Demolition contractors take down walls, slabs and columns inside buildings where people may not stand and an excavator cannot enter. They need a three-part hydraulic arm with a concrete crusher jaw for a remote-controlled tracked carrier of the one-tonne class. The jaws must line up with the work however it runs. The operator steers by eye, so the work must be lit. The arm lives in concrete dust, falling rubble and hose water. Nothing may drop or swing if a hose bursts or power fails.

The carrier offers a flat deck with twelve M12 bolts on a 288 mm circle. Up through the middle come pressure, return, a load-sensing line, 24 V and CAN. Its pump gives 50 L/min at 180 bar, and 220 bar for the hardest lift.

The maker builds mobile machinery. It cuts, bends, welds, machines and paints in house, and buys castings of all kinds, forgings, extrusions, mouldings, gears, heat treatment, grinding, plating and hydraulics.

| Need | Target or limit |
|---|---|
| Yearly volume | 150 |
| Level reach, slew axis to cutting edge | at least 3.4 m |
| Ceiling work, above the deck | at least 3.4 m |
| Tool tilt | at least 130° |
| Slewing | endless, 33°/s, on an 8° side slope |
| Boom speed | at least 20°/s |
| Lump carried in the jaws at full reach | 50 kg |
| Concrete thickness | 280 mm |
| Bite, on the thickest piece / as the edges meet | 90 / 300 kN |
| Reinforcing bar | 16 mm |
| Jaws open and shut, unloaded | 6 s |
| Doorway, ready to travel | 700 mm |
| Mass with crusher | at most 650 kg |
| Works cost | at most EUR 30,000 |

## Design

## What full reach asks of the joints

The crusher with its rotator will weigh about 200 kg, and it hangs at the far end. With the tool level at full reach, the shoulder carries 203 kg × 9.81 × 3.18 m = 6.3 kN m from the crusher. The lump adds 50 × 9.81 × 3.71 = 1.8 kN m, and the booms, cylinders and hitch about 3.4. That makes 11.5 kN m.

About the slew axis the moment is near 12 kN m, so an 8° side slope asks 12 × sin 8° = 1.7 kN m of the slew drive.

It can also tip the carrier: with 1,000 kg on the tracks, a 550 kg arm and the lump, the balance lies 12 kN m / 15.7 kN = 0.76 m out, and tracks that pass a 700 mm doorway reach 0.35 m. The carrier must have outriggers that stand well beyond 0.76 m on every side; what the slope adds has still to be worked out.

The other load case is shock. When the work forces a cylinder, its holding valve gives way at 230 bar. A 70 mm piston then carries 23 MPa × 3,848 mm² = 88 kN, which sizes the pins and plates.

## Choices that set the layout

| Choice | Taken | Alternative | Why it loses |
|---|---|---|---|
| First boom's cylinder | 70 bore, 32 rod | 63 bore | It pulls to lift: 50.9 kN × 0.226 m = 11.5 kN m, with nothing to spare |
| Jaw cylinder | 120 bore, boosted to 500 bar | 200 bore at 180 bar | Similar force, but 4.8 L to close: 5.7 of the 6 s at 50 L/min, before it opens |
| Slewing | toothed ring, motor with brake | worm drive | A self-locking worm cannot yield to side shocks; a motor yields through shock valves as it turns, and its brake slips at rest |
| Tool roll | free, held by seal drag | roll motor | Two more oil lines past every joint, and mass at the tip |
| Crusher body | one steel casting | welded box | Cheeks, ribs and head would all need cutting, fitting and preheated welds |

The cost aim decides the last row, and also keeps the booms to hollow section with laser-cut side plates.

## Three booms and four cylinders

The booms are 900, 1,200 and 820 mm between pins. One cylinder works each, without gearing.

- **First boom:** pulling at 220 bar, 67 kN × 0.226 m = 15.1 kN m at full reach. The least over its travel is 67 × 0.202 = 13.5.
- **Second boom:** pushing at 180 bar, 69.3 kN × 0.203 m = 14.1 kN m at full reach, against about 8.7 needed.
- **Third boom:** 69.3 × 0.189 = 13.1 kN m at its weakest end, against about 4.3 needed at full reach.
- **Tilt:** two curved rockers and a link carry the hitch through 150°. At full reach they give about 7 kN m against 1.8.

All four share bore and piston, and all but the lift cylinder share a 32 mm rod and its gland. The first two share a 600 mm barrel as well, and a sleeve on each rod ends the stroke. The lift cylinder is the longest column. With a 32 mm rod, taken as bare over its whole 1,115 mm, it would buckle at 86 kN, against 69 at work and 88 in a shock. The barrel covers more than half of that length, so the true limit would be well above both. It would still fall short of the 3.5 times the load that cylinder makers usually ask, and a buckled rod drops the boom. This cylinder therefore has a 45 mm rod, good for 86 × (45 / 32)⁴ = 336 kN, or 3.8 times the shock, at the cost of its own gland and a quarter of its pull. The rod narrows to 32 mm at its eye, where the weld is the same on all four. The first boom's cylinder lifts by pulling, but a shock can push its 32 mm rod: 100 kN, bare over 1,035 mm, against 88. Its limit with the barrel must be worked out, and the rod thickened if that is short of 3.5 times, but to 40 mm at most: that still pulls 57 kN × 0.226 m = 12.9 kN m at full reach, against 11.5, and 45 mm would not lift the load. The third boom's and the tilt cylinder are shorter, but their 32 mm rods need the same check.

The second boom is 90 mm square with 8 mm walls. At full reach the load bends it by 6.4 kN m where its side plates end, even if the third boom's cylinder took none of it: 6.4e6 / 59,000 mm³ = 108 MPa, well inside S355. Shocks through the third boom's cylinder load it harder; they and fatigue at the welds where the plates end are to be worked out and tested.

## Pivots that live in dust

Pins are 35 mm and hardened, in flanged bushes. At 88 kN two bushes see 88,000 / (2 × 35 × 26) = 48 MPa. Rubber seals surround the shims, and each pin is greased through its tail. On the table and the booms, a welded fork can come out 3 mm too wide, so its pin has 3 mm spare under the head and a forked keeper locates it.

## Turning without end

Fourteen teeth drive 66. The motor's bearings take 22 kN of tooth load, and so 22 kN × 0.035 m × cos 20° = 0.72 kN m at the pinion. An 800 N m brake, or a stall at 180 bar with up to 315 cm³ × 18 MPa / 2π = 0.90 kN m, would load them with 24 to 27 kN, and a broken bearing could let the arm swing. The brake therefore slips by 0.70 kN m, and the shock valves open at 120 bar, which is 0.60 kN m, or 0.67 when the work drives the motor back against a tenth of friction. Driving, the motor gives about 0.54 kN m, which becomes 2.5 at the table before the gear's losses. At rest the valve vents the motor, and the brake alone holds at least 0.50 × 66 / 14 = 2.4 kN m against 1.7.

Stopping a moving arm is harder. At full reach the crusher, lump and booms have 203 × 3.30² + 50 × 3.83² + about 750 = 3,700 kg m² about the slew axis, and so 3,700 × 0.576² / 2 = 614 J at 33°/s. If power fails then, the arm runs on by 614 / 2,400 = 0.26 rad, or 15°, on the level, and by up to 614 / (2,400 − 1,700) = 0.88 rad, or 50°, down the slope. A stronger brake needs stronger bearings, which are still to be found. Outside teeth leave the ring's centre free for a three-way oil swivel and slip ring.

## Getting 90 kN at the open end

The ram pushes a crosshead with about 560 kN. Two pairs of toggles spread the jaws' tails and keep the jaws in step. Without friction the edges get 41 kN m / 0.331 m = 124 kN fully open, and 113.7 / 0.290 = 392 kN shut. Greased pins should leave about 108 and 336 kN, still to be tested.

The barrel is also the rotator's spindle. At its thread the wall sees √3 × 50 × 68.8² / (68.8² − 60²) = 362 MPa, so it is 42CrMo4; fatigue at the thread's notch has yet to be calculated. The blades pass 1.2 mm apart, and shims set that gap.

## Materials and processes at 150 a year

| Pieces | Material | Process | What it asks of the shape |
|---|---|---|---|
| Table, lugs, hitch | S355 | laser, weld, bore | pin holes bored in line after welding |
| Boom tubes | S355 | saw, cope, drill | stock sections, but the third boom's 12 mm wall needs a special order |
| Boom side plates, rockers | wear steel 450 HB | laser, bore | flat, with broad radii and preheated welds |
| Bosses, eyes, cylinder parts | S355; glands and pistons ductile iron; gland nuts and stop sleeves 42CrMo4 | turn; hone tubes | bores finished after welding |
| Pins | 42CrMo4 | turn, harden, grind | grease holes; slots, grooves or a cap to lock them |
| Pinion | 16MnCr5 | hob, case-harden | splined bore |
| Rotator housings | aluminium 7075-T6 | turn, drill | bolted, not welded |
| Crusher body | 42CrMo4 | sand-cast, mill, quench and temper | one core, 1.5° draft |
| Jaws, toggles | wear steel 450 HB | flame or laser, bore | plate thicknesses |
| Blades | 42CrMo4 | mill, harden, grind | bolted, replaceable |

Slewing ring, motor, swivel, valves, booster, couplings, seals, lamps and all bushes but the jaw pins' are bought.

## Oil and leads past moving joints

A five-section valve bank stands on the far lug, fed by steel pipes from the swivel. Ten hoses leave it: eight for the cylinders and two for the tool. Six of them go on past the elbow, in up to three layers, through rod guides on the far side of the booms. The tool's lines have flat-face couplings on the second boom. Leads pass through windows in the lugs to the valves and the two caged lamps.

Each of the arm's four cylinders carries its own holding valve, bolted to its barrel with no hose between, so a burst hose cannot drop a boom.

## Building and servicing it

Weld, line-bore, paint and press in bushes. Build the cylinders. Set the table on its ring and drop in the swivel, whose arm is held by one of the ring's bolts; bolt down, then fit motor and valves. Pin on each boom with its cylinder, then rockers, link and hitch. The crusher is built on a bench and bolted up from below with four M16 screws. Hoses and lamps come last. Blades come off with three screws each, and the crosshead's nipples are reached through two holes in the body with the jaws open.

## Check against the brief

The carrier's outriggers are not settled, and the model that follows doesn't have them. They hold up its release, and so does the arm's run-on when power fails as it slews.

| Target | Verdict |
|---|---|
| Volume 150 | Not shown: plate, bar and one casting pattern suit it, but the shop's hours must be added up |
| Reach 3.4 m | Met: 3.83 m |
| Ceiling 3.4 m | Met: 3.8 m, at 1.4 m ahead of the slew axis |
| Tilt 130° | Met: 150° |
| Slewing | Met by calculation: 2.2 kN m rated against 1.7; 33°/s takes 8.2 L/min |
| Booms 20°/s | Met by calculation: 24 L/min at most, through 25 L/min valves |
| 50 kg at full reach | Missed until the carrier has outriggers, as it would tip; the shoulder itself has 15.1 against 11.5 kN m |
| 280 mm concrete | Met: about 320 mm clear |
| Bite 90 / 300 kN | To be tested: 108 / 336 estimated |
| 16 mm bar | To be tested: needs about 201 mm² × 480 MPa = 96 kN |
| Cycle 6 s | To be tested: 1.7 L in and 1.7 L out through the booster, at its 50 L/min = 4.1 s |
| Doorway 700 mm | Met only with the jaws pushed round in line with the arm: 592 mm over the lamp guards; across it the jaws take about 800 |
| Mass 650 kg | Met by estimate: 520 kg budgeted; a 200 kg crusher may bring it to 550 |
| Holds on hose or power failure | Missed if power fails during a fast slew: at full reach the arm runs on by up to 50° down an 8° slope. To be tested: holding valves, slew brake, booster's check valve, and the roll's seal drag without oil pressure and with a lump held off centre; if that slips, the spindle needs a friction brake that the work can still turn |
| Light, dust and water | Not shown: the two lamps' light is to be measured at full reach and on the ceiling; IP67 doesn't cover jets, so lamps, drivers and slip ring must be IP66 too; pivot seals to be tested; the tilt rod, hoses and valves need guards against rubble, which aren't in the model yet |
| Jaws line up with the work | Not shown: the roll is endless but free; try it on walls, slabs and columns, and add a roll motor if the work doesn't turn it |
| Deck, twelve M12 on 288 mm | Fits; the ring's maker must still confirm 12 kN m and shocks |
| Cost | Not costed, which must be done before release; mostly stock sections, shared cylinder parts and the casting serve it |

Weak spots that stay open:

- The first boom swings only 70° and the third 74°, so the arm neither straightens fully nor folds up tightly.
- The operator cannot turn the crusher in the air; the work must turn it.
- At a stall with the jaws shut, the toggle bushes see 397 kN / (70 × 20) = 284 MPa beside their grease grooves. This needs the bush maker's limit and a test, and wider toggles if it fails either.
- The booster drains into the opening line, and stalls if that line is blocked, so its coupling must be checked first.
- The slew motor has room for a 13 kg unit. A stock one with this brake and these bearings may be larger and weigh over 20 kg; it must be chosen, and the table fitted to it.

design.py (build123d, millimetres) builds the pieces and their assembly, and ends with product, the parts list, where each made piece names the folder of its shop programs. Its other words: bodies: what moves as one, the first standing still; joins: how the copies of a body hold; joints: a tree, each at 0 in the pose drawn; loops: pins that close a linkage; couples: gears, screws, belts and cables; cables: drawn only; order: each copy with the way it comes from, and how far; show: about six seconds of the product at work; stands: false if it is held, hung or bolted down; mounted: what a wall, door or bench holds; yearly: how many are made in a year; spec: the ratings, loads, sizes and flows of such a product; drives: what moves each axis; tools: tool points with their payload. Part 1 of 4:

FILE: design.py
"""Three-part hydraulic arm of a demolition robot, with slew table, tool hitch, rotator and concrete crusher."""

import functools
import math

from build123d import *


# ---------------------------------------------------------------- axes
# Places in the arm's plane are (forward, up); "side" counts toward the side with the pin heads.
SHOULDER = (120, 222)  # pin of the first boom
BOOM1_LENGTH, BOOM1_ANGLE = 900, 109
BOOM2_LENGTH, BOOM2_ANGLE = 1200, 43
BOOM3_LENGTH, BOOM3_ANGLE = 820, -30
BOOM3_DROP = 15  # the third tube and its nose pin lie below the heel's pin
HITCH_PITCH, HITCH_ANGLE = 170, 30
ROCKER_LENGTH, LINK_LENGTH = 299, 241
REAR_FOOT = (-128, 313)  # first cylinder, on the table's lugs
REAR_HEAD = (921, 91)  # first cylinder, on the first boom
LIFT_FOOT = (-20, -92)  # second cylinder, on the first boom
LIFT_HEAD = (282, -84)  # second cylinder, on the second boom
FOLD_FOOT = (452, -104)  # third cylinder, on the second boom
FOLD_HEAD = (198, -207)  # third cylinder, on the third boom
TILT_FOOT = (-16, 118)  # fourth cylinder, on the third boom
TILT_HEAD = (216, 54)  # fourth cylinder, on the rockers
ROCKER_PIVOT = (700, -BOOM3_DROP)  # on the middle line of the third tube
BOOM1_RANGE, BOOM2_RANGE, BOOM3_RANGE, TILT_RANGE = (-62, 8), (-58, 32), (-26, 48), (-90, 60)  # each is its cylinder's stroke
JAW_BACK, JAW_SWING = -5, 29  # the blades stand 320 clear, and pass each other
BAR, LIFTING_BAR, RELIEF_BAR, BOOSTED_BAR = 180, 220, 230, 500  # oil pressure: at work, raising the first boom, at the holding valves' relief, in the jaws' cylinder

# ---------------------------------------------------------------- pivots
PIN_D, PIN_PLAY = 35, 0.07
PIN_HEAD_D, PIN_HEAD_T = 50, 5
PIN_TAIL, PIN_FLATS = 14, 27  # the end beyond the fork, and across its two keeper slots
FORK_SCATTER = 3  # a pin is longer under its head by what a welded fork can be over size; its keeper locates it
NIPPLE_RECESS_D, NIPPLE_RECESS, GREASE_WAY, GREASE_OUTLET = 16, 11, 9, 4
KEEPER_T, KEEPER_R, KEEPER_REACH, KEEPER_PLAY = 6, 24, 30, 0.4
BUSH_D, BUSH_L, BUSH_FLANGE_D, BUSH_FLANGE_T = 39, 26, 47, 2
END_PLAY, SHIM_D, SHIM_T, DIRT_SEAL_D = 0.8, 45, 1, 54  # the shims are chosen to suit each welded fork
NARROW_GAP, FORK_GAP, WIDE_GAP = 90, 100, 130  # between the plates of a fork
EYE_D, EYE_FLAT, BOOM2_BOSS_D = 68, 27.5, 80
ROCKER_BOSS_D = 55  # passes between the third tube's upper and lower walls
PLATE_T, LOBE_R = 12, 42
RING_D, RING_T = 76, 8  # rings that thicken the forks at both ends of the second boom
TIP_ROOM = 9  # under a far ring, for the tip of the keeper's screw
LEAD_IN, WELD_GAP = 1, 0.4
EDGE_BREAK = 0.5  # chamfer on cut edges that a hand meets, where the piece is not tumbled

# ---------------------------------------------------------------- slew table
TABLE_D, TABLE_T, TABLE_TOP, TABLE_HOLE = 510, 20, 80, 170
LUG_T, LUG_R, LUG_FRONT, LUG_REAR = 20, 46, 152, -190
LUG_WINDOW, LUG_WINDOW_SIZE = (25, 146), (76, 100)
MODULE, RING_TEETH, PINION_TEETH, SHIFT, BACKLASH = 5, 66, 14, 0.3, 0.3
RING_BORE, RING_SPLIT, RING_FOOT_D, RING_H, RING_FACE, RING_STEP, RING_SPIGOT = 160, 256, 312, 38, 28, 6, 5
OUTER_RING_H = TABLE_TOP - TABLE_T - RING_STEP  # it stands on the carrier's flat deck, at z = 0
INNER_CIRCLE, OUTER_CIRCLE = 220, 288
RING_BOLT_ANGLES = [a + b for a in (0, 180) for b in (-24, -12, 0, 12, 24, 70, 83, 97, 110)]  # clear of the lugs and their welds
MOTOR_RADIUS, MOTOR_ANGLE = MODULE * (RING_TEETH + PINION_TEETH) / 2, -94
MOTOR_SPIGOT, MOTOR_CIRCLE = 82.55, 106.4  # SAE A spigot, four-bolt flange
MOTOR_FLANGE, MOTOR_FLANGE_T, MOTOR_AF, MOTOR_SEAM, MOTOR_H, MOTOR_COVER_H = 102, 14, 84, 50, 195, 45
SPLINE_TEETH, SPLINE_MODULE, HUB_SPLINE, SHAFT_SPLINE, SPLINE_PLAY = 14, 25.4 / 12, (27.6, 31.8), (26.9, 31.2), 0.15  # ANSI B92.1 12/24: minor and major diameters
PINION_Z, PINION_FACE = 16, 40  # its washer and the head of an M10 bolt still clear the deck
END_WASHER_D, END_WASHER_T = 45, 5
SWIVEL_D, SWIVEL_TOP, SWIVEL_ARM_T, SLIP_RING_H = 90, 185, 8, 40
SENSE_HEXAGON = 14  # G1/8 fittings of the load-sensing line
SWIVEL_PORTS, SWIVEL_PORT_PITCH, SWIVEL_PORT_OUT = ((110, 27), (152, 19), (174, SENSE_HEXAGON)), 36, 62  # G1/2, G1/4 and G1/8 pairs: height, hexagon
BANK_X, BANK_FOOT, BANK_INLET, BANK_SECTION, BANK_END, BANK_DEPTH, BANK_STAND_OFF = (-135, -65), 92, 36, 32, 14, 88, 16
BANK_SCREWS = [(-120, 110), (-74, 110), (-74, 295)]
BANK_PORT_ROWS, BANK_INLET_ROWS, BANK_NIPPLE, BANK_COIL = (36, 68), (28, 70), 14, (28, 50)

# ---------------------------------------------------------------- lamps
STAND = (-12, 200)  # middle of a lamp stand: forward, out
POST_W, POST_T, POST_H, POST_X, POST_BEND, FOOT_BOLT, FOOT_END = 44, 8, 281, 82, 10, 112, 128
POST_HOLE, POST_HOLE_Z = 8, (50, 250)
SHELF_T, SHELF_LAND = 4, 5
GUARD_W, GUARD_L, GUARD_H, GUARD_T, GUARD_BEND, GUARD_OUT = 128, 124, 200, 2, 16, 32
GUARD_LAP = 24  # the outer wall turns in under the lamp
VENT_SIZE, VENT_PITCH, VENT_COUNT, VENT_Z = (12, 19), (24, 29), (4, 5), 88
LAMP_SIZE, LENS_SIZE, LAMP_Z, LAMP_FRONT = (104, 140, 45), (88, 114, 3), 110, 58
LAMP_SPACER_D, LAMP_SPACER_H, LAMP_NUT_H = 30, 20, 12

# ---------------------------------------------------------------- booms
TUBE_DEPTH, TUBE_WALL, TUBE_CORNER = 80, 8, 16  # first and third boom; they are FORK_GAP wide
BOOM3_WALL = 12
BOOM1_TUBE, BOOM3_START, END_PLATE_T, END_PLATE_LEDGE = (66, 809), 64, 6, 4
CROSS_ROD_AT, CROSS_ROD_D, CROSS_ROD_L = (316, -18), 10, 320
BRACKET_AT, BRACKET_T, BRACKET_BEND, BRACKET_W, BRACKET_TOP, BRACKET_DROP, BRACKET_THROAT = 832, 6, 8, 272, 185, 105, 116
COUPLING_SIDE, COUPLING_THREAD, COUPLING_L = 97, 22, 160
SPARE_HOLES, SPARE_HOLE_D = [(112, -45), (82, -78)], 14
HOSE_SLOT_AT, HOSE_SLOT, GROMMET_WALL = (-62, 0), (22, 42), 2  # in the bracket's far leg
TOOL_VALVE_W, TOOL_VALVE_L, TOOL_VALVE_KNOB = 40, 160, (62, 36, 30)  # behind the far coupling
GUIDES_AT, BOOM2_GUIDE_Y = ((400, 520), (240, 500), (370, 540)), -9  # on the three booms
GUIDE_ROD, GUIDE_W, GUIDE_H, GUIDE_BEND = 8, 52, 55, 14  # hose guides
HOOK_AT, HOOK_SPACER, HOOK_STUD_D, HOOK_SWING = (86, 0), 32, 30, (1, 20)
HOOK_SHOULDER, HOOK_SEAT, HOOK_LINK_T, HOOK_EYE = (12, 20), 10, 8, 14  # ISO 7379 shoulder screw M10, half sunk in its stud
LINK_BAR = (70, 40, 5, 8)  # width, depth, wall, corner

# ---------------------------------------------------------------- cylinders
TUBE_D, BORE, ROD_D, LIFT_ROD_D = 80, 70, 32, 45  # the lift cylinder is the longest column
LONG_BARREL, FOLD_BARREL, TILT_BARREL = 600, 476, 471  # from the foot pin to the gland's face
BASE_T, BASE_SPIGOT = 14.5, 5
GLAND_L, GLAND_CONE, GLAND_FLANGE_T, GLAND_FLANGE_D, GLAND_NOSE_D, GLAND_NECK_D, GLAND_FACE_D = 44, 12, 6, 77, 58, 68, 46
GLAND_NUT_D, GLAND_NUT_L, GLAND_NUT_LIP, GLAND_NUT_RELIEF, TUBE_THREAD_L = 90, 26, 6, 6, 16
GLAND_NUT_NOTCHES, GLAND_NUT_NOTCH_D = 6, 8
GLAND_NUT_FILLET = 1.5  # under its lip, outside the gland's flange
WIPER_LIP, WIPER_SEAT, WIPER_H = 1.5, 4, 7  # open housing, ISO 6195 A
O_RING_ROOM, O_RING_DEPTH, O_RING_BACKING = 4, 2.4, 1.4  # a gland's groove holds a 3 mm cord and, on the side away from the oil, a back-up ring
SCARF_ANGLE, SCARF_GAP = 30, 0.2  # a back-up ring's cut, to its face; the oil presses it shut
ROD_BEVEL, ROD_LAND = 9, 8  # the weld to the eye fills this point right through
PISTON_L, PISTON_GROOVE_D, PISTON_SEAL_L, ROD_THREAD, ROD_THREAD_L, ROD_STUB = 30, 58, 18, 20, 24, 42
NUT_RECESS_D, NUT_RECESS, PISTON_NUT_H = 44, 10, 20  # in the piston
SLIDE_PLAY, SEAL_SQUEEZE, SLEEVE_D, SLEEVE_BORE, SLEEVE_LAND = 0.1, 1.3, 45, 33, 20
BLOCK_W, BLOCK_TOP, PIPE_HEIGHT, PIPE_D, PIPE_WALL, PIPE_SEAT = 36, 59, 49.5, 10, 1.5, 8
PORT_BLOCK_L, PORT_BLOCK_BACK, ROD_PORT_BACK, OIL_WAY = 50, 38, 45, 6
MANIFOLD_AT, MANIFOLD_L, CAP_PORT_AT, SIDE_PORTS = 45, 130, 57, (122, 150)
MANIFOLD_BEVEL = 5  # its long welds fill a bevel this deep, and are dressed flush where the holding valve lies
G14, G14_PITCH, G38, G38_PITCH = 13.157, 1.337, 16.662, 1.337  # G1/4 and G3/8 ports
HOLDING_VALVE, HOLDING_PORTS, HOLDING_NIPPLE, HOLDING_CAP = (-17, 106, 25), (58, 90), 14, 22  # from its first banjo bolt: both ends, its section; hose ports

# ---------------------------------------------------------------- hitch
CHEEK_T, CHEEK_GAP, CHEEK_FOOT = 20, 190, -80
HITCH_PLATE, HITCH_PLATE_T, HITCH_PLATE_CORNER, TOOL_PLATE_T = (276, 270), 20, 22, 18
TOOL_BOLTS = [(a * 76, b * 117) for a in (1, -1) for b in (1, -1)]  # from below, beside the rotator
HITCH_PIN_L, LOCK_SLOT_FLOOR = 284, 9
LOCK_SLOTS = {-1: PLATE_T + 1, 1: PLATE_T + 2 * FORK_SCATTER}  # the far lock plate locates the pins, and the near one has room
SPACER_HOLE_D = 6  # for oil
LOCK_BOLT, LOCK_BOTTOM = (156, 60), -32
RAIL_SIZE, RAIL_PITCH = (116, 20), 84

# ---------------------------------------------------------------- rotator and crusher: x across the jaws, y through the cheeks, z along the tool
HOUSING_D, HOUSING_SEAM, HOUSING_END = 244, 72, 152
HOUSING_HOLLOW, HOUSING_PILOT, HOUSING_CIRCLE, HOUSING_SCREWS, WEEP_D = 166, 200, 222, 12, 4
BARREL_TOP, THRUST_D, THRUST_L, THRUST_WASHER, THRUST_PLAY = 32, 186, 20, (161, 199, 2), 0.2  # the spindle's collar, between two washers
ROLL_BUSH, SPINDLE_PLAY, SWIVEL_BORE = (165, 20), 0.15, 160.4  # one bush at each end of the swivel, ISO 3547
SPINDLE_D, SPINDLE_END, NECK_D, NECK_THREAD, NECK_END, V_RING = 160, 163, 142, 140, 274, (173, 8)
SWIVEL_GROOVES, SWIVEL_GROOVE_W, SWIVEL_SEALS, SWIVEL_SEAL = (98, 118), 6, (88, 108, 126), (171, 4)
SWIVEL_BACKED = (-1,), (-1, 1), (1,)  # each rotary seal has a back-up ring on the side away from the oil, and the middle one on both
FITTING_ANGLE, SPOT_FACE = 63, (28, 1.5)  # ISO 1179-1
WAY_RADIUS, WAY_D, CROSS_WAY_Z, PLUG_FACE = 70, 7, 44, (13, 1)
BOOSTER_SIZE, BOOSTER_SINK = (130, 47, 46), 6
# The booster's face is ISO 4401-03, measured from its port T, which lies on the tool's axis
BOOSTER_P, BOOSTER_A, BOOSTER_PIN, BOOSTER_SCREWS = (0, 20.8), (-8.8, 10.4), (11.5, 26.65), [(-21.5, -5.1), (19, -5.85), (19, 26.65), (-21.5, 25.9)]
RAM_BORE, RAM_FLOOR, RAM_D, RAM_PISTON_L, RAM_GROOVE_D, RAM_SEAL_L, RAM_SPIGOT, RAM_THREAD = 120, 62, 60, 36, 102, 22, (30, 5), (34, 40)
FLOOR_FILLET, NECK_FILLET = 6, 3  # between the barrel's bore and its floor, and at the spindle's shoulder
STANDPIPE_D, STANDPIPE_WALL, STANDPIPE_GRIP, STANDPIPE_END, RAM_WAY = 12, 3, 14, 244, (16, 184)
STANDPIPE_SEAL, BACK_UP_RING, SEAL_NUT = (20, 5), (19.6, 4), (30, 14)  # in the piston: diameter, length
RAM_GLAND_TOP, RAM_GLAND_FLANGE_T, RAM_GLAND_NOSE = 252, 8, (80, 18)
NECK_NUT_D, NECK_NUT_L, NECK_NUT_SLOTS = 152, 20, 6
FLANGE_D, FLANGE_T, FLANGE_CIRCLE, FLANGE_SCREWS, FLANGE_SINK, FLANGE_THREAD = 200, 26, 168, 20, 12.5, (24.5, 28)
COLLAR_TOP, BODY_TOP, BODY_HEAD_T = 268, 286, 18
BODY_SHOULDER, BODY_HIP, BODY_THROAT, BODY_LOBE_R = (138, BODY_TOP), (248, 442), (84, 708), 76
BODY_THICK, BODY_THIN, BODY_STEP, BODY_STEP_R, BODY_WALL, BODY_EDGE, DRAFT = 92, 57, (514, 584), 100, 11, 8, 1.5
BODY_PAD_D, BODY_PAD_FACE = 96, 59
BODY_KNEE, BODY_BOSS_FACE, BODY_BOSS_TOP = (44, 590), 20, 622  # inside, each cheek thickens to a slab round both pins
BODY_RIBS, BODY_RIB_T, BODY_RIB_FACE, BODY_FILLET = (-150, 0, 150), 12, 53, 4  # inside the cheeks, over their cranks
GREASE_WINDOW_D = 20  # in the rear cheek, over the crosshead's pins when the jaws are open
JAW_PIVOT, JAW_T, JAW_EDGE, JAW_POCKET = (160, 678), 32, 6, 11
JAW_TAIL, JAW_TAIL_R = (224, 524), 52
JAW_CAP_D, JAW_CAP_T, CHEEK_BUSH_FLANGE = 84, 6, (92, 3)
JAW_PIN_D, JAW_BUSH_D, JAW_PIN_PRESS, JAW_PIN_PLAY = 70, 80, 0.06, 0.08  # all six pins are fast in jaws and crosshead
JAW_PIN_END_PLAY = 0.8  # head and cap each stand half of this clear of their bush, so that the shims alone guide the jaw
JAW_SHIM, JAW_PLAY, CAP_CIRCLE, CAP_HOLE, BUSH_GROOVE = (90, 1), 0.1, 48, 18, (4, 1)  # the shims are chosen to set the blades' gap
TOGGLE_LENGTH, TOGGLE_R, TOGGLE_WAIST, TOGGLE_T, TOGGLE_PLAY, CROSSHEAD_PITCH = 193, 48, 44, 25, 0.3, 220
HUB_W, HUB_T, HUB_FILLET = 112, 65, 3  # the crosshead's middle, between the toggles' ends
CIRCLIP_T, CIRCLIP_GROOVE, CIRCLIP_SLOT, CIRCLIP_EDGE = 2.5, 67, 2.65, 4.5  # DIN 471
BLADE_AT = (160, 1010)  # middle of the cutting edge
BLADE_SIZE, BLADE_OFFSET, BLADE_RAKE = (100, 22, 52), 0.6, 15
BLADE_PITCH = 38  # close enough for all three screws to take the blade
BLADE_SEAT, BLADE_PLAY, BLADE_CORNER, BLADE_SCREW_DEEP, BLADE_SCREW_SINK = 22, 0.1, 5, 12, 10.5  # the blade stands in a closed pocket
HOLDER_SIZE, HOLDER_WEB, HOLDER_BACK, HOLDER_PLAY = (148, 64, 36), 30, 8, 0.2


# ================================================================ places

def turned(point, angle):
    return Vector(*point).rotate(Axis.Z, angle)


def heading(a, b):
    return math.degrees(math.atan2(b.Y - a.Y, b.X - a.X))


def knee(a, first, b, second):
    """Where two bars from a and b meet, on the left of the line from a to b."""
    span = (b - a).length
    return a + turned((first, 0), heading(a, b) + math.degrees(math.acos((first**2 + span**2 - second**2) / (2 * first * span))))


A2 = Vector(*SHOULDER)
A3 = A2 + turned((BOOM1_LENGTH, 0), BOOM1_ANGLE)
A4 = A3 + turned((BOOM2_LENGTH, 0), BOOM2_ANGLE)
NOSE = (BOOM3_LENGTH, -BOOM3_DROP)
A5 = A4 + turned(NOSE, BOOM3_ANGLE)
PIVOT = A4 + turned(ROCKER_PIVOT, BOOM3_ANGLE)
LINK_FOOT = A5 + turned((HITCH_PITCH, 0), HITCH_ANGLE)
LINK_HEAD = knee(PIVOT, ROCKER_LENGTH, LINK_FOOT, LINK_LENGTH)
ROCKER_ANGLE = heading(PIVOT, LINK_HEAD)

SIDE = Plane(origin=(0, 0, 0), x_dir=(0, -1, 0), z_dir=(-1, 0, 0)).location  # the arm's plane
TABLE = Plane(origin=(0, 0, 0), x_dir=(0, -1, 0), z_dir=(0, 0, 1)).location  # x forward, y to the keepers' side


def frame(point, angle=0):
    return SIDE * Pos(point) * Rot(0, 0, angle)


BOOM1, BOOM2, BOOM3 = frame(A2, BOOM1_ANGLE), frame(A3, BOOM2_ANGLE), frame(A4, BOOM3_ANGLE)
ROCKER, HITCH, LINK = frame(PIVOT, ROCKER_ANGLE), frame(A5, HITCH_ANGLE), frame(LINK_HEAD, heading(LINK_HEAD, LINK_FOOT))
TOOL_FACE = CHEEK_FOOT - HITCH_PLATE_T - TOOL_PLATE_T
TOOL = HITCH * Plane(origin=(HITCH_PITCH / 2, TOOL_FACE, 0), x_dir=(0, 0, -1), z_dir=(0, -1, 0)).location
MOTOR = TABLE * Rot(0, 0, MOTOR_ANGLE) * Pos(MOTOR_RADIUS, 0, 0) * Rot(0, 0, -MOTOR_ANGLE)
ALONG_X, FLIP = Rot(0, 90, 0), Rot(180, 0, 0)


def tilt_head(tilt):
    """The fourth cylinder's rod pin with the hitch tilted by that angle."""
    foot = A5 + turned((HITCH_PITCH, 0), HITCH_ANGLE + tilt)
    return PIVOT + turned(TILT_HEAD, heading(PIVOT, knee(PIVOT, ROCKER_LENGTH, foot, LINK_LENGTH)))


class Ram:
    """One arm cylinder. Its frame has z along the rod from the foot pin, and y toward its port blocks."""

    def __init__(self, foot, head, limits, barrel, hand):
        self.foot, self.head, self.barrel, self.hand = foot, head(0), barrel, hand
        self.length = (self.head - foot).length
        self.closed, self.open = sorted((head(a) - foot).length for a in limits)
        self.rod = round(self.closed - 2 * EYE_FLAT - BASE_T - BASE_SPIGOT - 1)
        self.tail = self.length - EYE_FLAT - self.rod
        self.sleeve = math.floor(barrel - GLAND_L - 1 - (self.open - EYE_FLAT - self.rod + ROD_STUB))
        self.place = frame(foot, heading(foot, self.head)) * Plane(origin=(0, 0, 0), x_dir=(0, 0, -hand), z_dir=(1, 0, 0)).location

    def at(self, z, y=0, x=0):
        return self.place * Pos(x, y, z)


REAR = Ram(Vector(*REAR_FOOT), lambda a: A2 + turned(REAR_HEAD, BOOM1_ANGLE + a), BOOM1_RANGE, LONG_BARREL, -1)
LIFT = Ram(A2 + turned(LIFT_FOOT, BOOM1_ANGLE), lambda a: A3 + turned(LIFT_HEAD, BOOM2_ANGLE + a), BOOM2_RANGE, LONG_BARREL, 1)
FOLD = Ram(A3 + turned(FOLD_FOOT, BOOM2_ANGLE), lambda a: A4 + turned(FOLD_HEAD, BOOM3_ANGLE + a), BOOM3_RANGE, FOLD_BARREL, 1)
TILT = Ram(A4 + turned(TILT_FOOT, BOOM3_ANGLE), tilt_head, TILT_RANGE, TILT_BARREL, -1)
RAMS = [REAR, LIFT, FOLD, TILT]
THIN_RAMS = [REAR, FOLD, TILT]  # these share one rod size and gland


def crosshead_at(swing):
    """The crosshead's pins along the tool, with the jaws closed by that angle."""
    tail = Vector(*JAW_PIVOT) + turned(Vector(*JAW_TAIL) - Vector(*JAW_PIVOT), swing)
    return tail.Y - math.sqrt(TOGGLE_LENGTH**2 - (tail.X - CROSSHEAD_PITCH / 2) ** 2)


CROSSHEAD_Z, CROSSHEAD_OPEN = crosshead_at(0), crosshead_at(JAW_BACK)
RAM_STROKE = crosshead_at(JAW_SWING) - CROSSHEAD_OPEN
RAM_L = round(CROSSHEAD_OPEN - TOGGLE_R - RAM_FLOOR - 1)
RAM_TOP = CROSSHEAD_Z - TOGGLE_R - RAM_L
# The holder on a jaw: x toward the tip, z toward the other jaw, from the middle of its front face
HOLDER_SEAT = Pos(*BLADE_AT) * Rot(0, 0, 90 - JAW_SWING) * Rot(-90, 0, 0) * Pos(-HOLDER_BACK, 0, BLADE_SEAT - BLADE_SIZE[2])


# ================================================================ sketches

def lobe(centre, radius):
    """A round of an outline about a centre; a negative radius is a hollow."""
    return Vector(*centre), radius, 0


def corner(x, y, radius=0):
    return Vector(x, y), 0, radius


def outline(*nodes):
    """A flat face: straight edges run anticlockwise from each lobe or rounded corner to the next."""
    ways = []
    for (a, first, _), (b, second, _) in zip(nodes, nodes[1:] + nodes[:1]):
        ways.append(turned((1, 0), heading(a, b) - math.degrees(math.asin((second - first) / (b - a).length))))
    ends = []
    for (centre, radius, rounding), coming, going in zip(nodes, ways[-1:] + ways, ways):
        back = rounding * math.tan(math.radians(coming.get_angle(going)) / 2)
        ends.append((centre + turned(coming, -90) * radius - coming * back, centre + turned(going, -90) * radius + going * back, coming))
    edges = []
    for (start, end, coming), following in zip(ends, ends[1:] + ends[:1]):
        if (end - start).length > 1e-6:
            edges.append(Edge.make_tangent_arc(start, coming, end))
        edges.append(Edge.make_line(end, following[0]))
    return Face(Wire(edges))


def gear_outline(teeth, shift):
    """Involute teeth of 20 degrees with rounded roots; one points along x."""
    pressure, pitch = math.radians(20), MODULE * teeth / 2
    base, root, tip = pitch * math.cos(pressure), pitch + MODULE * (shift - 1.25), pitch + MODULE * (shift + 1)
    involute = lambda r: math.tan(math.acos(base / r)) - math.acos(base / r)
    half = lambda r: math.degrees((MODULE * (math.pi / 2 + 2 * shift * math.tan(pressure)) - BACKLASH / 2) / (2 * pitch) + involute(pitch) - involute(r))
    rounding, step = 0.38 * MODULE, 360 / teeth
    foot = root + rounding
    start = max(base + 0.2, foot)
    flank = [turned((r, 0), half(r)) for r in (start + (tip - start) * k / 5 for k in range(6))]
    heel, toe = turned((foot, 0), half(start)), turned((root, 0), half(start) + math.degrees(rounding / foot))
    side = [Edge.make_spline(flank), Edge.make_tangent_arc(heel, -heel, toe), *([Edge.make_line(heel, flank[0])] if start > foot else [])]
    tooth = [*side, *[edge.mirror(Plane.XZ) for edge in side], Edge.make_three_point_arc(flank[-1], (tip, 0), (flank[-1].X, -flank[-1].Y)),
             Edge.make_three_point_arc(toe, turned((root, 0), step / 2), turned((toe.X, -toe.Y), step))]
    return Face(Wire([edge.rotate(Axis.Z, step * k) for k in range(teeth) for edge in tooth]))


def spline_corners(minor, major, play=0):
    """The motor shaft's spline; its short involute flanks of 30 degrees are drawn straight"""
    pitch = SPLINE_MODULE * SPLINE_TEETH / 2
    half = lambda r: math.degrees(((math.pi / 2 * SPLINE_MODULE - play) / 2 - (r - pitch) * math.tan(math.radians(30))) / pitch)
    return [tuple(turned((d / 2, 0), 360 * k / SPLINE_TEETH + side * half(d / 2)))[:2] for k in range(SPLINE_TEETH) for d, side in ((minor, -1), (major, -1), (major, 1), (minor, 1))]


def on_circle(diameter, count, start=0):
    return [tuple(turned((diameter / 2, 0), start + 360 * k / count))[:2] for k in range(count)]


UP, DOWN = (Align.CENTER, Align.CENTER, Align.MIN), (Align.CENTER, Align.CENTER, Align.MAX)


def revolved(*points):
    """A turned solid about z from its half section, given as (diameter, z)."""
    with BuildPart() as part:
        with BuildSketch(Plane.XZ):
            Polygon(*[(d / 2, z) for d, z in points], align=None)
        revolve(axis=Axis.Z)
    return part.part


def rim(part, diameter, z):
    """The round edge of a turned solid at that diameter and height."""
    return part.edges().filter_by(GeomType.CIRCLE).filter_by(lambda e: abs(2 * e.radius - diameter) + abs(e.arc_center.Z - z) < 1e-3)


def bore(at, along, diameter, depth):
    """The room of a drilled hole, with its point."""
    return Plane(origin=at, z_dir=along).location * Solid.revolve(Face(Wire.make_polygon(
        [(0, 0, -1), (diameter / 2, 0, -1), (diameter / 2, 0, depth), (0, 0, depth + 0.3 * diameter)])), 360, Axis.Z)


def sleeve(inside, outside, length, inner_edge=0, outer_edge=0):
    """A ring standing on z = 0, with its edges chamfered."""
    with BuildPart() as part:
        with BuildSketch():
            Circle(outside / 2)
            Circle(inside / 2, mode=Mode.SUBTRACT)
        extrude(amount=length)
        for diameter, edge in ((inside, inner_edge), (outside, outer_edge)):
            if edge:
                chamfer(part.edges().filter_by(GeomType.CIRCLE).filter_by(lambda e: abs(2 * e.radius - diameter) < 1e-3), edge)
    return part.part


def keeper_screw(pin):
    x, y, angle = pin
    return tuple(Vector(x, y) + turned((KEEPER_REACH, 0), angle))[:2]


def fork_plate(shape, thickness, pins, tapped=(), cut_outs=(), edge=EDGE_BREAK):
    """One plate of a fork: line-bored for its pins, which enter at the top, and tapped M8 where it takes screws."""
    with BuildPart() as plate:
        with BuildSketch():
            add(shape)
        extrude(amount=thickness)
        if edge:
            chamfer(plate.edges().filter_by(Plane.XY), edge)
        for cut_out in cut_outs:
            extrude(cut_out, amount=thickness, mode=Mode.SUBTRACT)
        with Locations(*[(x, y, thickness) for x, y, _ in pins]):
            CounterSinkHole(PIN_D / 2, PIN_D / 2 + LEAD_IN, counter_sink_angle=90)
        if tapped:
            with Locations(*tapped):
                Hole(4)
    return plate.part


def disc(centre, diameter):
    return Pos(*centre) * Face(Wire.make_circle(diameter / 2))


# Pins of each fork: place, and the way that its keeper points
LUG_PINS = [(*SHOULDER, 170), (*REAR_FOOT, 90)]
FOOT_PINS = [(*LIFT_FOOT, 30)]
HEAD_PINS = [(*REAR_HEAD, -130), (BOOM1_LENGTH, 0, 180)]
BOOM2_PINS = [(*LIFT_HEAD, 90), (*FOLD_FOOT, 110)]
HEEL_PINS = [(*TILT_FOOT, -60), (*FOLD_HEAD, 100), (0, 0, 0)]
ROCKER_PINS = [(0, 0, 30), (*TILT_HEAD, 170), (ROCKER_LENGTH, 0, 110)]
HITCH_PINS = [(0, 0, 0), (HITCH_PITCH, 0, 0)]


# ================================================================ slew table

RING_BOLTS = [tuple(turned((INNER_CIRCLE / 2, 0), a))[:2] for a in RING_BOLT_ANGLES]
MOTOR_AT = tuple(turned((MOTOR_RADIUS, 0), MOTOR_ANGLE))[:2]
MOTOR_BOLTS = [(MOTOR_AT[0] + x, MOTOR_AT[1] + y) for x, y in on_circle(MOTOR_CIRCLE, 4, 45)]
FOOT_BOLTS = [(STAND[0] + a * FOOT_BOLT, b * STAND[1]) for b in (-1, 1) for a in (1, -1)]
MOTOR_SEAT = 82.6  # for the SAE A spigot


def make_table():
    with BuildPart() as table:
        Cylinder(TABLE_D / 2, TABLE_T, align=UP)
        Hole(TABLE_HOLE / 2)
        chamfer(table.edges().filter_by(GeomType.CIRCLE), EDGE_BREAK)
        with Locations((*MOTOR_AT, TABLE_T)):
            CounterSinkHole(MOTOR_SEAT / 2, MOTOR_SEAT / 2 + LEAD_IN, counter_sink_angle=90)
        with Locations(*RING_BOLTS):
            Hole(13.5 / 2)
        with Locations(*MOTOR_BOLTS):
            Hole(6)  # M12
        with Locations(*FOOT_BOLTS):
            Hole(5)  # M10
        chamfer(table.edges().group_by(Axis.Z)[0].filter_by(lambda e: round(2 * e.radius, 1) in (MOTOR_SEAT, 12, 10)), EDGE_BREAK)  # these lie open on the underside
    return table.part


def lug(tapped=()):
    shape = outline(corner(LUG_REAR, TABLE_TOP), corner(LUG_FRONT, TABLE_TOP), corner(LUG_FRONT, TABLE_TOP + 6), corner(136, 108, 30), corner(138, 168, 60), lobe(SHOULDER, LUG_R),
                    corner(0, 308, 150), lobe(REAR_FOOT, LUG_R))
    with BuildSketch() as pierced:
        add(shape)
        with Locations(LUG_WINDOW):
            SlotOverall(*LUG_WINDOW_SIZE[::-1], rotation=90, mode=Mode.SUBTRACT)
    return fork_plate(pierced.face(), LUG_T, LUG_PINS, tapped)


def make_near_lug():
    return lug()


def make_far_lug():
    return lug([*map(keeper_screw, LUG_PINS), *BANK_SCREWS])


def make_pinion():
    with BuildPart() as pinion:
        with BuildSketch():
            add(gear_outline(PINION_TEETH, SHIFT))
            Polygon(*spline_corners(*HUB_SPLINE), align=None, mode=Mode.SUBTRACT)
        extrude(amount=PINION_FACE)
        with Locations((0, 0, PINION_FACE)):
            CounterSinkHole(HUB_SPLINE[0] / 2 + 0.01, HUB_SPLINE[1] / 2 + 0.5, counter_sink_angle=90)
    return pinion.part


def make_end_washer():
    return sleeve(11, END_WASHER_D, END_WASHER_T)


def make_outer_ring():
    with BuildPart() as ring:
        with BuildSketch(Plane.XY.offset(OUTER_RING_H - RING_FACE)):
            add(gear_outline(RING_TEETH, -SHIFT))
        extrude(amount=RING_FACE)
        Cylinder(RING_FOOT_D / 2, OUTER_RING_H - RING_FACE, align=UP)
        Hole(RING_SPLIT / 2)
        with Locations(*on_circle(OUTER_CIRCLE, 12)):
            Cylinder(6, 30, align=UP, mode=Mode.SUBTRACT)  # M12, for the carrier's bolts
    return ring.part


def make_inner_ring():
    with BuildPart() as ring:
        add(sleeve(RING_BORE, RING_SPLIT - 0.1, RING_H, 0, 1))
        add(sleeve(RING_BORE, TABLE_HOLE - 0.1, RING_H + RING_SPIGOT, 0, 1))  # centres the table, and so sets the backlash
        with Locations(*[(x, y, RING_H) for x, y in RING_BOLTS]):
            Cylinder(6, 30, align=DOWN, mode=Mode.SUBTRACT)
    return ring.part


def make_slew_brake():
    """The motor's lower housing, which holds its taper roller bearings and its multi-disc brake."""
    with BuildPart() as brake:
        with BuildSketch():
            RectangleRounded(MOTOR_FLANGE, MOTOR_FLANGE, 14)
            with Locations(*on_circle(MOTOR_CIRCLE, 4, 45)):
                Circle(13.5 / 2, mode=Mode.SUBTRACT)
        extrude(amount=MOTOR_FLANGE_T)
        Cylinder(MOTOR_SPIGOT / 2, 8, align=DOWN)
        Cylinder(MOTOR_AF / 2 - 2, MOTOR_SEAM, align=UP)
        Hole(20.03)
    return brake.part


def make_slew_motor():
    with BuildPart() as motor:
        with BuildSketch(Plane.XY.offset(MOTOR_SEAM)):
            RegularPolygon(MOTOR_AF / 2, 8, major_radius=False, rotation=22.5)
        extrude(amount=MOTOR_H - MOTOR_SEAM)
        chamfer(motor.edges().group_by(Axis.Z)[0], 1)
        Cylinder(20.03, 62, align=UP, mode=Mode.SUBTRACT)
    return motor.part


def make_motor_cover():
    with BuildPart() as cover:
        add(revolved((0, 0), (MOTOR_AF, 0), (MOTOR_AF, 26), (MOTOR_AF - 6, 29), (60, 29), (60, MOTOR_COVER_H - 3), (54, MOTOR_COVER_H), (0, MOTOR_COVER_H)))
        with BuildSketch(Plane.XY.offset(29)):
            with PolarLocations(35, 6):
                RegularPolygon(5, 6)
        extrude(amount=6)
    return cover.part


def make_motor_shaft():
    shoulder = PINION_Z + PINION_FACE
    with BuildPart() as shaft:
        with BuildSketch(Plane.XY.offset(PINION_Z + 1)):
            Polygon(*spline_corners(*SHAFT_SPLINE, SPLINE_PLAY), align=None)
        extrude(amount=PINION_FACE - 1)
        with Locations((0, 0, shoulder)):
            Cylinder(20, TABLE_TOP + 61.9 - shoulder, align=UP)
        Cylinder(5, PINION_Z + 27, align=UP, mode=Mode.SUBTRACT)  # M10
    return shaft.part


SLEW_VALVE_AT, SLEW_VALVE_Z = (28, 74), (70, 112, 145, 245, 278)  # beside the motor: block, collar, coil, plug
SLEW_VALVE_PORTS, SLEW_VALVE_SENSE, SLEW_VALVE_REAR = [(86, 82), (56, 100)], (86, 103), -16


def make_slew_valve():
    foot, collar, coil = SLEW_VALVE_Z[:3]
    with BuildPart() as valve:
        with BuildSketch(Plane.XY.offset(foot)):
            Polygon((SLEW_VALVE_REAR, MOTOR_AF / 2), (16, MOTOR_AF / 2), (16, 52), (52, 52), (52, 98), (SLEW_VALVE_REAR, 98), align=None)
        extrude(amount=collar - foot)
        with BuildSketch(Plane.YZ.offset(SLEW_VALVE_REAR)):
            with Locations(*SLEW_VALVE_PORTS):
                RegularPolygon(9.5, 6, major_radius=False)
            with Locations(SLEW_VALVE_SENSE):
                RegularPolygon(SENSE_HEXAGON / 2, 6, major_radius=False)
        extrude(amount=-BANK_NIPPLE)
        with BuildSketch(Plane.XY.offset(collar)):
            with Locations(SLEW_VALVE_AT):
                RegularPolygon(20, 6, major_radius=False)
        extrude(amount=coil - collar)
    return valve.part


def make_slew_valve_coil():
    return revolved((0, 0), (42, 0), (42, SLEW_VALVE_Z[3] - SLEW_VALVE_Z[2]), (0, SLEW_VALVE_Z[3] - SLEW_VALVE_Z[2]))


def make_slew_valve_plug():
    with BuildPart() as plug:
        Box(28, 28, SLEW_VALVE_Z[4] - SLEW_VALVE_Z[3], align=UP)  # DIN 43650 A
        fillet(plug.edges().filter_by(Axis.Z), 4)
    return plug.part


def make_swivel_stem():
    return revolved((0, 0), (120, 0), (120, 14), (70, 14), (70, 50), (55, 50), (55, SWIVEL_TOP - 10), (0, SWIVEL_TOP - 10))


def make_swivel_body():
    with BuildPart() as body:
        add(revolved((55.06, 50.05), (SWIVEL_D, 50.05), (SWIVEL_D, SWIVEL_TOP), (60, SWIVEL_TOP), (60, SWIVEL_TOP + SLIP_RING_H), (0, SWIVEL_TOP + SLIP_RING_H),
                     (0, SWIVEL_TOP - 9.95), (55.06, SWIVEL_TOP - 9.95)))
        with BuildSketch(Plane.XY.offset(TABLE_TOP)):  # torque arm, under one of the ring's bolts
            SlotCenterPoint((-75, 0), (-INNER_CIRCLE / 2, 0), 24)
            with Locations((-INNER_CIRCLE / 2, 0)):
                Circle(13.5 / 2, mode=Mode.SUBTRACT)
        extrude(amount=SWIVEL_ARM_T)
        with BuildSketch(Plane.YZ.offset(-SWIVEL_PORT_OUT)):
            for z, hexagon in SWIVEL_PORTS:
                with Locations((SWIVEL_PORT_PITCH / 2, z), (-SWIVEL_PORT_PITCH / 2, z)):
                    RegularPolygon(hexagon / 2, 6, major_radius=False, rotation=30)
        extrude(amount=SWIVEL_PORT_OUT - 30)
    return body.part


BANK_SECTIONS = [BANK_FOOT + BANK_INLET + BANK_SECTION * (k + 0.5) for k in range(5)]  # second boom, third boom, tilt, tool, first boom
BANK_INLETS = [(row, BANK_FOOT + BANK_INLET / 2) for row in BANK_INLET_ROWS]  # pressure, return
BANK_SENSE = (sum(BANK_PORT_ROWS) / 2, BANK_SECTIONS[-1] + (BANK_SECTION + BANK_END) / 2)  # in the end plate


def make_valve_bank():
    """Its inlet and the foot of its end plate lie on the far lug; the sections stand clear of the rear pin."""
    (rear, front), top, (coil_d, coil_l) = BANK_X, BANK_SECTIONS[-1] + BANK_SECTION / 2, BANK_COIL
    long, depth, from_front = front - rear, BANK_DEPTH - BANK_STAND_OFF, (Align.MAX, Align.MIN, Align.MIN)
    with BuildPart() as bank:
        with Locations((front, 0, BANK_FOOT)):
            Box(long, BANK_DEPTH, BANK_INLET, align=from_front)
        with Locations((front, 0, top)):
            Box(18, BANK_DEPTH, BANK_END, align=from_front)
        with Locations((front, BANK_STAND_OFF, top)):
            Box(long, depth, BANK_END, align=from_front)
        with Locations((front - 1, BANK_STAND_OFF + 1, BANK_FOOT)):
            Box(long - 2, depth - 2, top - BANK_FOOT, align=from_front)
        with Locations(*[(front, BANK_STAND_OFF, z - BANK_SECTION / 2 + 0.5) for z in BANK_SECTIONS]):
            Box(long, depth, BANK_SECTION - 1, align=from_front)
        work_ports = [(y, z) for z in BANK_SECTIONS for y in BANK_PORT_ROWS]
        with BuildSketch(Plane.YZ.offset(rear)):  # pilot coils
            with Locations(*work_ports):
                Circle(coil_d / 2)
        extrude(amount=-coil_l)
        for x, way, hexagon, ports in ((front, 1, 19, work_ports), (rear, -1, 27, BANK_INLETS), (rear, -1, SENSE_HEXAGON, [BANK_SENSE])):
            with BuildSketch(Plane.YZ.offset(x)):
                with Locations(*ports):
                    RegularPolygon(hexagon / 2, 6, major_radius=False)
            extrude(amount=way * BANK_NIPPLE)
        with Locations(*[Plane.XZ.location * Pos(*screw) for screw in BANK_SCREWS]):
            Hole(4.5)
    return bank.part


# ================================================================ lamps

def make_lamp_post():
    inner = POST_X - POST_T
    with BuildPart() as post:
        with BuildSketch(Plane.XZ):
            add(outline(corner(inner, 0, POST_BEND + POST_T), corner(FOOT_END, 0), corner(FOOT_END, POST_T), corner(POST_X, POST_T, POST_BEND), corner(POST_X, POST_H), corner(inner, POST_H)))
        extrude(amount=POST_W / 2, both=True)
        fillet(post.edges().filter_by(Axis.Z).group_by(Axis.X)[-1], POST_W / 2 - 2)
        with Locations((FOOT_BOLT, 0, 0)):
            Hole(5.5)
        with Locations(*[Plane.YZ.location * Pos(0, z) for z in POST_HOLE_Z]):
            Hole(POST_HOLE / 2, FOOT_END)
    return post.part


def make_lamp_shelf():
    half, tongue = GUARD_L / 2 + SHELF_LAND, POST_W / 2 + SHELF_LAND
    inner, outer, reach = GUARD_OUT - GUARD_W / 2 - SHELF_LAND, GUARD_OUT + GUARD_W / 2 - GUARD_BEND - GUARD_T, POST_X + SHELF_LAND
    right = [(half, inner, 4), (reach, -tongue, 6), (reach, tongue, 6), (half, tongue + 10, 8), (half, outer, 6)]
    with BuildPart() as shelf:
        with BuildSketch():
            add(outline(*[corner(*c) for c in right], *[corner(-x, y, r) for x, y, r in right[::-1]]))
            with Locations((0, GUARD_OUT)):
                Circle(4.5, mode=Mode.SUBTRACT)
        extrude(amount=SHELF_T)
    return shelf.part


def make_lamp_guard():
    out, inside, bend = GUARD_W / 2, GUARD_W / 2 - GUARD_T, GUARD_BEND + GUARD_T
    lap = out - bend - GUARD_LAP
    with BuildPart() as guard:
        with BuildSketch(Plane.YZ):
            add(outline(corner(lap, 0), corner(out, 0, bend), corner(out, GUARD_H, bend), corner(-out, GUARD_H, bend), corner(-out, 0), corner(-inside, 0),
                        corner(-inside, GUARD_H - GUARD_T, GUARD_BEND), corner(inside, GUARD_H - GUARD_T, GUARD_BEND), corner(inside, GUARD_T, GUARD_BEND), corner(lap, GUARD_T)))
        extrude(amount=GUARD_L / 2, both=True)
        with BuildSketch(Plane.XZ):
            with Locations((0, VENT_Z)):
                with GridLocations(*VENT_PITCH, *VENT_COUNT):
                    SlotOverall(*VENT_SIZE[::-1], rotation=90)
        extrude(amount=GUARD_W, both=True, mode=Mode.SUBTRACT)
    return guard.part


def make_lamp():
    wide, high, deep = LAMP_SIZE
    middle = LAMP_Z - LAMP_SPACER_H
    with BuildPart() as lamp:
        with BuildSketch(Plane.YZ.offset(LAMP_FRONT)):
            with Locations((0, middle)):
                RectangleRounded(wide, high, 6)
        extrude(amount=-deep)
        with BuildSketch(Plane.YZ.offset(LAMP_FRONT - deep)):  # cooling fins
            with Locations((0, middle)):
                with GridLocations(14, 0, 7, 1):
                    Rectangle(4, high - 20)
        extrude(amount=-22)
        with BuildSketch(Plane.YZ.offset(LAMP_FRONT)):
            with Locations((0, middle)):
                RectangleRounded(*LENS_SIZE[:2], 3)
        extrude(amount=-LENS_SIZE[2], mode=Mode.SUBTRACT)
        with BuildSketch(Plane.XZ):  # yoke
            Polygon((-15, 0), (15, 0), (44, middle), (20, middle + 10), align=None)
        extrude(amount=wide / 2 + 3, both=True)
        with Locations((0, 0, 4)):
            Box(60, wide, middle - high / 2 - 4, align=UP, mode=Mode.SUBTRACT)
        Cylinder(8, LAMP_NUT_H, align=UP)  # the yoke's nut, M8
        Cylinder(4, LAMP_NUT_H, align=UP, mode=Mode.SUBTRACT)
    return lamp.part


def make_lamp_lens():
    with BuildPart() as lens:
        with BuildSketch(Plane.YZ):
            RectangleRounded(*LENS_SIZE[:2], 3)
        extrude(amount=-LENS_SIZE[2])
    return lens.part


def make_lamp_spacer():
    return sleeve(9, LAMP_SPACER_D, LAMP_SPACER_H, 0, LEAD_IN)


# ================================================================ booms

def eye_length(gap):
    return gap - 2 * (BUSH_FLANGE_T + SHIM_T) - END_PLAY


def boss(gap, diameter=EYE_D, flat=False):
    """A bushed tube that turns on a pin in a fork of that gap; an eye has a flat toward +x for its weld."""
    with BuildPart() as part:
        with Locations((0, 0, -eye_length(gap) / 2)):
            add(sleeve(BUSH_D, diameter, eye_length(gap), LEAD_IN, LEAD_IN))
        if flat:
            split(bisect_by=Plane.YZ.offset(EYE_FLAT), keep=Keep.BOTTOM)
    return part.part


def make_wide_boss():
    return boss(WIDE_GAP)


def make_rocker_boss():
    return boss(WIDE_GAP, ROCKER_BOSS_D)


def make_boom2_boss():
    return boss(FORK_GAP, BOOM2_BOSS_D)


def make_narrow_eye():
    return boss(NARROW_GAP, flat=True)


def make_eye():
    return boss(FORK_GAP, flat=True)


def make_wide_eye():
    return boss(WIDE_GAP, flat=True)


def hollow_section(width, depth, start, end, holes=(), wall=TUBE_WALL, radius=TUBE_CORNER):
    """A length of rectangular tube along x, with holes (x, y, diameter) through both sides."""
    with BuildPart() as tube:
        with BuildSketch(Plane.YZ.offset(start)):
            RectangleRounded(depth, width, radius)
            RectangleRounded(depth - 2 * wall, width - 2 * wall, radius - wall, mode=Mode.SUBTRACT)
        extrude(amount=end - start)
        for x, y, diameter in holes:
            with Locations((x, y, 0)):
                Hole(diameter / 2)
    return tube.part


BOOM2_COPE, BOOM3_COPE = 18, 14  # from a boss's axis to the sawn end of its tube
BOOM1_HOLES = [(*CROSS_ROD_AT, CROSS_ROD_D + WELD_GAP)]
BOOM2_HOLES = [(0, 0, BOOM2_BOSS_D + WELD_GAP), (BOOM2_LENGTH, 0, BOOM2_BOSS_D + WELD_GAP)]
BOOM3_HOLES = [(BOOM3_LENGTH, 0, EYE_D + WELD_GAP), (ROCKER_PIVOT[0], 0, ROCKER_BOSS_D + WELD_GAP)]


def make_boom1_tube():
    return hollow_section(FORK_GAP, TUBE_DEPTH, *BOOM1_TUBE, BOOM1_HOLES)


def make_boom2_tube():
    return hollow_section(NARROW_GAP, NARROW_GAP, BOOM2_COPE, BOOM2_LENGTH - BOOM2_COPE, BOOM2_HOLES)


def make_boom3_tube():
    return hollow_section(FORK_GAP, TUBE_DEPTH, BOOM3_START, BOOM3_LENGTH - BOOM3_COPE, BOOM3_HOLES, BOOM3_WALL)


def make_end_plate():
    """Caps a tube, and leaves a ledge for the weld."""
    with BuildPart() as plate:
        with BuildSketch():
            RectangleRounded(FORK_GAP - 2 * END_PLATE_LEDGE, TUBE_DEPTH - 2 * END_PLATE_LEDGE, TUBE_CORNER - END_PLATE_LEDGE)
            Circle(4, mode=Mode.SUBTRACT)  # vent and drain
        extrude(amount=END_PLATE_T)
    return plate.part


def make_cross_rod():
    with BuildPart() as rod:
        Cylinder(CROSS_ROD_D / 2, CROSS_ROD_L)
        chamfer(rod.edges().filter_by(GeomType.CIRCLE), 0.5)
    return rod.part


def foot_plate(tapped=()):
    shape = outline(lobe(LIFT_FOOT, LOBE_R), corner(26, -54, 22), corner(170, -32, 300), lobe((272, -6), 16), corner(80, 42, 200), lobe((0, 0), 50))
    return fork_plate(shape, PLATE_T, FOOT_PINS, tapped, [disc((0, 0), EYE_D + WELD_GAP)])


def make_near_foot_plate():
    return foot_plate()


def make_far_foot_plate():
    return foot_plate([keeper_screw(FOOT_PINS[0])])


def head_plate(tapped=(), cut_outs=()):
    shape = outline(lobe((BOOM1_LENGTH, 0), 46), lobe(REAR_HEAD, LOBE_R), corner(872, 54, 24), corner(760, 42, 300), corner(618, 19, 12), corner(618, -19, 12), corner(840, -33, 200))
    return fork_plate(shape, PLATE_T, HEAD_PINS, tapped, cut_outs)


def make_near_head_plate():
    return head_plate()


def make_far_head_plate():
    return head_plate([keeper_screw(HEAD_PINS[0])], [disc(keeper_screw(HEAD_PINS[1]), TIP_ROOM)])


def make_near_ring():
    return fork_plate(disc((0, 0), RING_D), RING_T, [(0, 0, 0)], edge=0)

def make_far_ring():
    return fork_plate(disc((0, 0), RING_D), RING_T, [(0, 0, 0)], [keeper_screw((0, 0, 0))], edge=0)


def boom2_plate(tapped=()):
    top, bottom = 22, -40
    shape = outline(corner(174, bottom, 3), corner(240, bottom, 26), lobe(LIFT_HEAD, LOBE_R), lobe((366, -128), -38), lobe(FOLD_FOOT, LOBE_R), corner(510, bottom, 36), corner(600, bottom, 3),
                    corner(600, top, 3), corner(452, top, 3), corner(452, 0, 4), corner(324, 0, 4), corner(324, top, 3), corner(174, top, 3))
    return fork_plate(shape, PLATE_T, BOOM2_PINS, tapped)


def make_near_boom2_plate():
    return boom2_plate()


def make_far_boom2_plate():
    return boom2_plate([keeper_screw(pin) for pin in BOOM2_PINS])


def heel_plate(tapped=(), cut_outs=()):
    shape = outline(lobe((0, 0), 47), corner(112, -92, 230), lobe(FOLD_HEAD, LOBE_R), corner(222, -105, 130), corner(288, -34, 8), corner(288, 0, 14), corner(130, 60, 500),
                    lobe(TILT_FOOT, 40), corner(-34, 60, 60))
    return fork_plate(shape, PLATE_T, HEEL_PINS, tapped, cut_outs)


def make_near_heel_plate():
    return heel_plate()


def make_far_heel_plate():
    return heel_plate([keeper_screw(pin) for pin in HEEL_PINS[:2]], [disc(keeper_screw(HEEL_PINS[2]), TIP_ROOM)])


def rocker(tapped=()):
    shape = outline(lobe((0, 0), 40), lobe((155, -136), -150), lobe((ROCKER_LENGTH, 0), 40), lobe((255, 16), 85), lobe((200, -70), 172))
    return fork_plate(shape, PLATE_T, ROCKER_PINS, tapped)


def make_near_rocker():
    return rocker()


def make_far_rocker():
    return rocker([keeper_screw(pin) for pin in ROCKER_PINS])


def make_link_bar():
    width, depth, wall, radius = LINK_BAR
    return hollow_section(width, depth, EYE_FLAT, LINK_LENGTH - EYE_FLAT, wall=wall, radius=radius)


BRACKET_HOLES = [(way * COUPLING_SIDE, 0, COUPLING_THREAD + 0.5) for way in (1, -1)] + [(way * side, y, SPARE_HOLE_D) for way in (1, -1) for side, y in SPARE_HOLES]
BRACKET_NOTCH = [(BRACKET_THROAT / 2, -BRACKET_DROP), (BRACKET_THROAT / 2, -40), ((NARROW_GAP + WELD_GAP) / 2, -28), ((NARROW_GAP + WELD_GAP) / 2, NARROW_GAP / 2 + BRACKET_T)]
BRACKET_RELIEF = BRACKET_BEND + 2 * BRACKET_T  # the notch runs right through the bend


def make_bracket():
    """Lies on the second boom and hangs down on both sides; x = 0 is the rear face of its legs."""
    under = NARROW_GAP / 2
    with BuildPart() as bracket:
        with BuildSketch():
            add(outline(corner(0, -BRACKET_DROP), corner(BRACKET_T, -BRACKET_DROP), corner(BRACKET_T, under, BRACKET_BEND), corner(BRACKET_TOP, under),
                        corner(BRACKET_TOP, under + BRACKET_T), corner(0, under + BRACKET_T, BRACKET_BEND + BRACKET_T)))
        extrude(amount=BRACKET_W / 2, both=True)
        with BuildSketch(Plane(origin=(0, 0, 0), x_dir=(0, 0, 1), z_dir=(-1, 0, 0))):
            Polygon(*BRACKET_NOTCH, *[(-side, y) for side, y in BRACKET_NOTCH[::-1]], align=None)
            for side, y, diameter in BRACKET_HOLES:
                with Locations((side, y)):
                    Circle(diameter / 2)
            with Locations(HOSE_SLOT_AT):
                SlotOverall(*HOSE_SLOT[::-1], rotation=90)
        extrude(amount=-BRACKET_RELIEF, mode=Mode.SUBTRACT)
        fillet(bracket.edges().filter_by(Axis.X).group_by(Axis.Y)[0] + bracket.edges().filter_by(Axis.Y).group_by(Axis.X)[-1], 6)
    return bracket.part


def make_grommet():
    """z = 0 is the middle of the plate."""
    wide, long = HOSE_SLOT
    with BuildPart() as grommet:
        for start, height, lip in ((0, BRACKET_T / 2, 0), (BRACKET_T / 2, GROMMET_WALL, GROMMET_WALL)):
            with BuildSketch(Plane.XY.offset(start)):
                SlotOverall(long + lip, wide + lip)
                SlotOverall(long - 2 * GROMMET_WALL, wide - 2 * GROMMET_WALL, mode=Mode.SUBTRACT)
            extrude(amount=height)
        mirror(about=Plane.XY)
    return grommet.part


def make_coupling():
    with BuildPart() as coupling:
        add(revolved((10, -28), (COUPLING_THREAD, -28), (COUPLING_THREAD, 0), (26, 0), (26, 38), (38, 44), (38, 62), (32, 62), (32, 68), (42, 68), (42, 86), (36, 86), (36, 92),
                     (48, 96), (48, COUPLING_L - 16), (40, COUPLING_L - 4), (24, COUPLING_L), (10, COUPLING_L)))
        with BuildSketch():
            RegularPolygon(15, 6, major_radius=False)
        extrude(amount=14)
        Hole(5)
    return coupling.part


KNOB_SEAT = Plane.XZ.location * Pos(0, TOOL_VALVE_KNOB[0], TOOL_VALVE_W / 2)


def make_tool_valve():
    with BuildPart() as valve:
        with BuildSketch():
            RegularPolygon(15, 6, major_radius=False)
        extrude(amount=TOOL_VALVE_L)
        with Locations((0, 0, 22)):
            Box(TOOL_VALVE_W, TOOL_VALVE_W, TOOL_VALVE_L - 44, align=UP)
        with Locations(KNOB_SEAT):
            Cylinder(5, 14, align=UP)
        Cylinder(COUPLING_THREAD / 2, 14, align=UP, mode=Mode.SUBTRACT)
        Hole(5)
    return valve.part


def make_tool_valve_knob():
    _, diameter, height = TOOL_VALVE_KNOB
    with BuildPart() as knob:
        with BuildSketch():
            RegularPolygon(diameter / 2, 8)
        extrude(amount=height)
        Cylinder(5, 14, align=UP, mode=Mode.SUBTRACT)
    return knob.part


def make_hose_guide():
    half = GUIDE_W / 2
    with BuildPart() as guide:
        with BuildLine(Plane.YZ):
            FilletPolyline((-half, 0), (-half, GUIDE_H), (half, GUIDE_H), (half, 0), radius=GUIDE_BEND)
        with BuildSketch():
            with Locations((0, -half)):
                Circle(GUIDE_ROD / 2)
        sweep()
    return guide.part


def make_hook_stud():
    with BuildPart() as stud:
        Cylinder(HOOK_STUD_D / 2, HOOK_SPACER, align=UP)
        chamfer(stud.edges().group_by(Axis.Z)[-1], 1)
        with Locations((0, 0, HOOK_SPACER)):
            CounterBoreHole(5, HOOK_SHOULDER[0] / 2, HOOK_SEAT)  # M10
    return stud.part


def make_hook_link():
    """Its forged eye swings loosely on the shoulder screw; it hangs along -y, and ends in the hook's swivel."""
    with BuildPart() as link:
        with BuildSketch():
            Circle(13)
            with Locations((0, -45)):
                SlotOverall(90, 18, rotation=90)
            with Locations((0, -48)):
                SlotOverall(52, 6, rotation=90, mode=Mode.SUBTRACT)
            Circle(HOOK_EYE / 2, mode=Mode.SUBTRACT)
        extrude(amount=HOOK_LINK_T / 2, both=True)
        with Locations(Pos(0, -82) * Rot(90, 0, 0)):
            add(revolved((0, 0), (20, 0), (32, 8), (32, 24), (20, 32), (10.2, 32), (10.2, 22), (16.2, 22), (16.2, 14), (0, 14)))
    return link.part
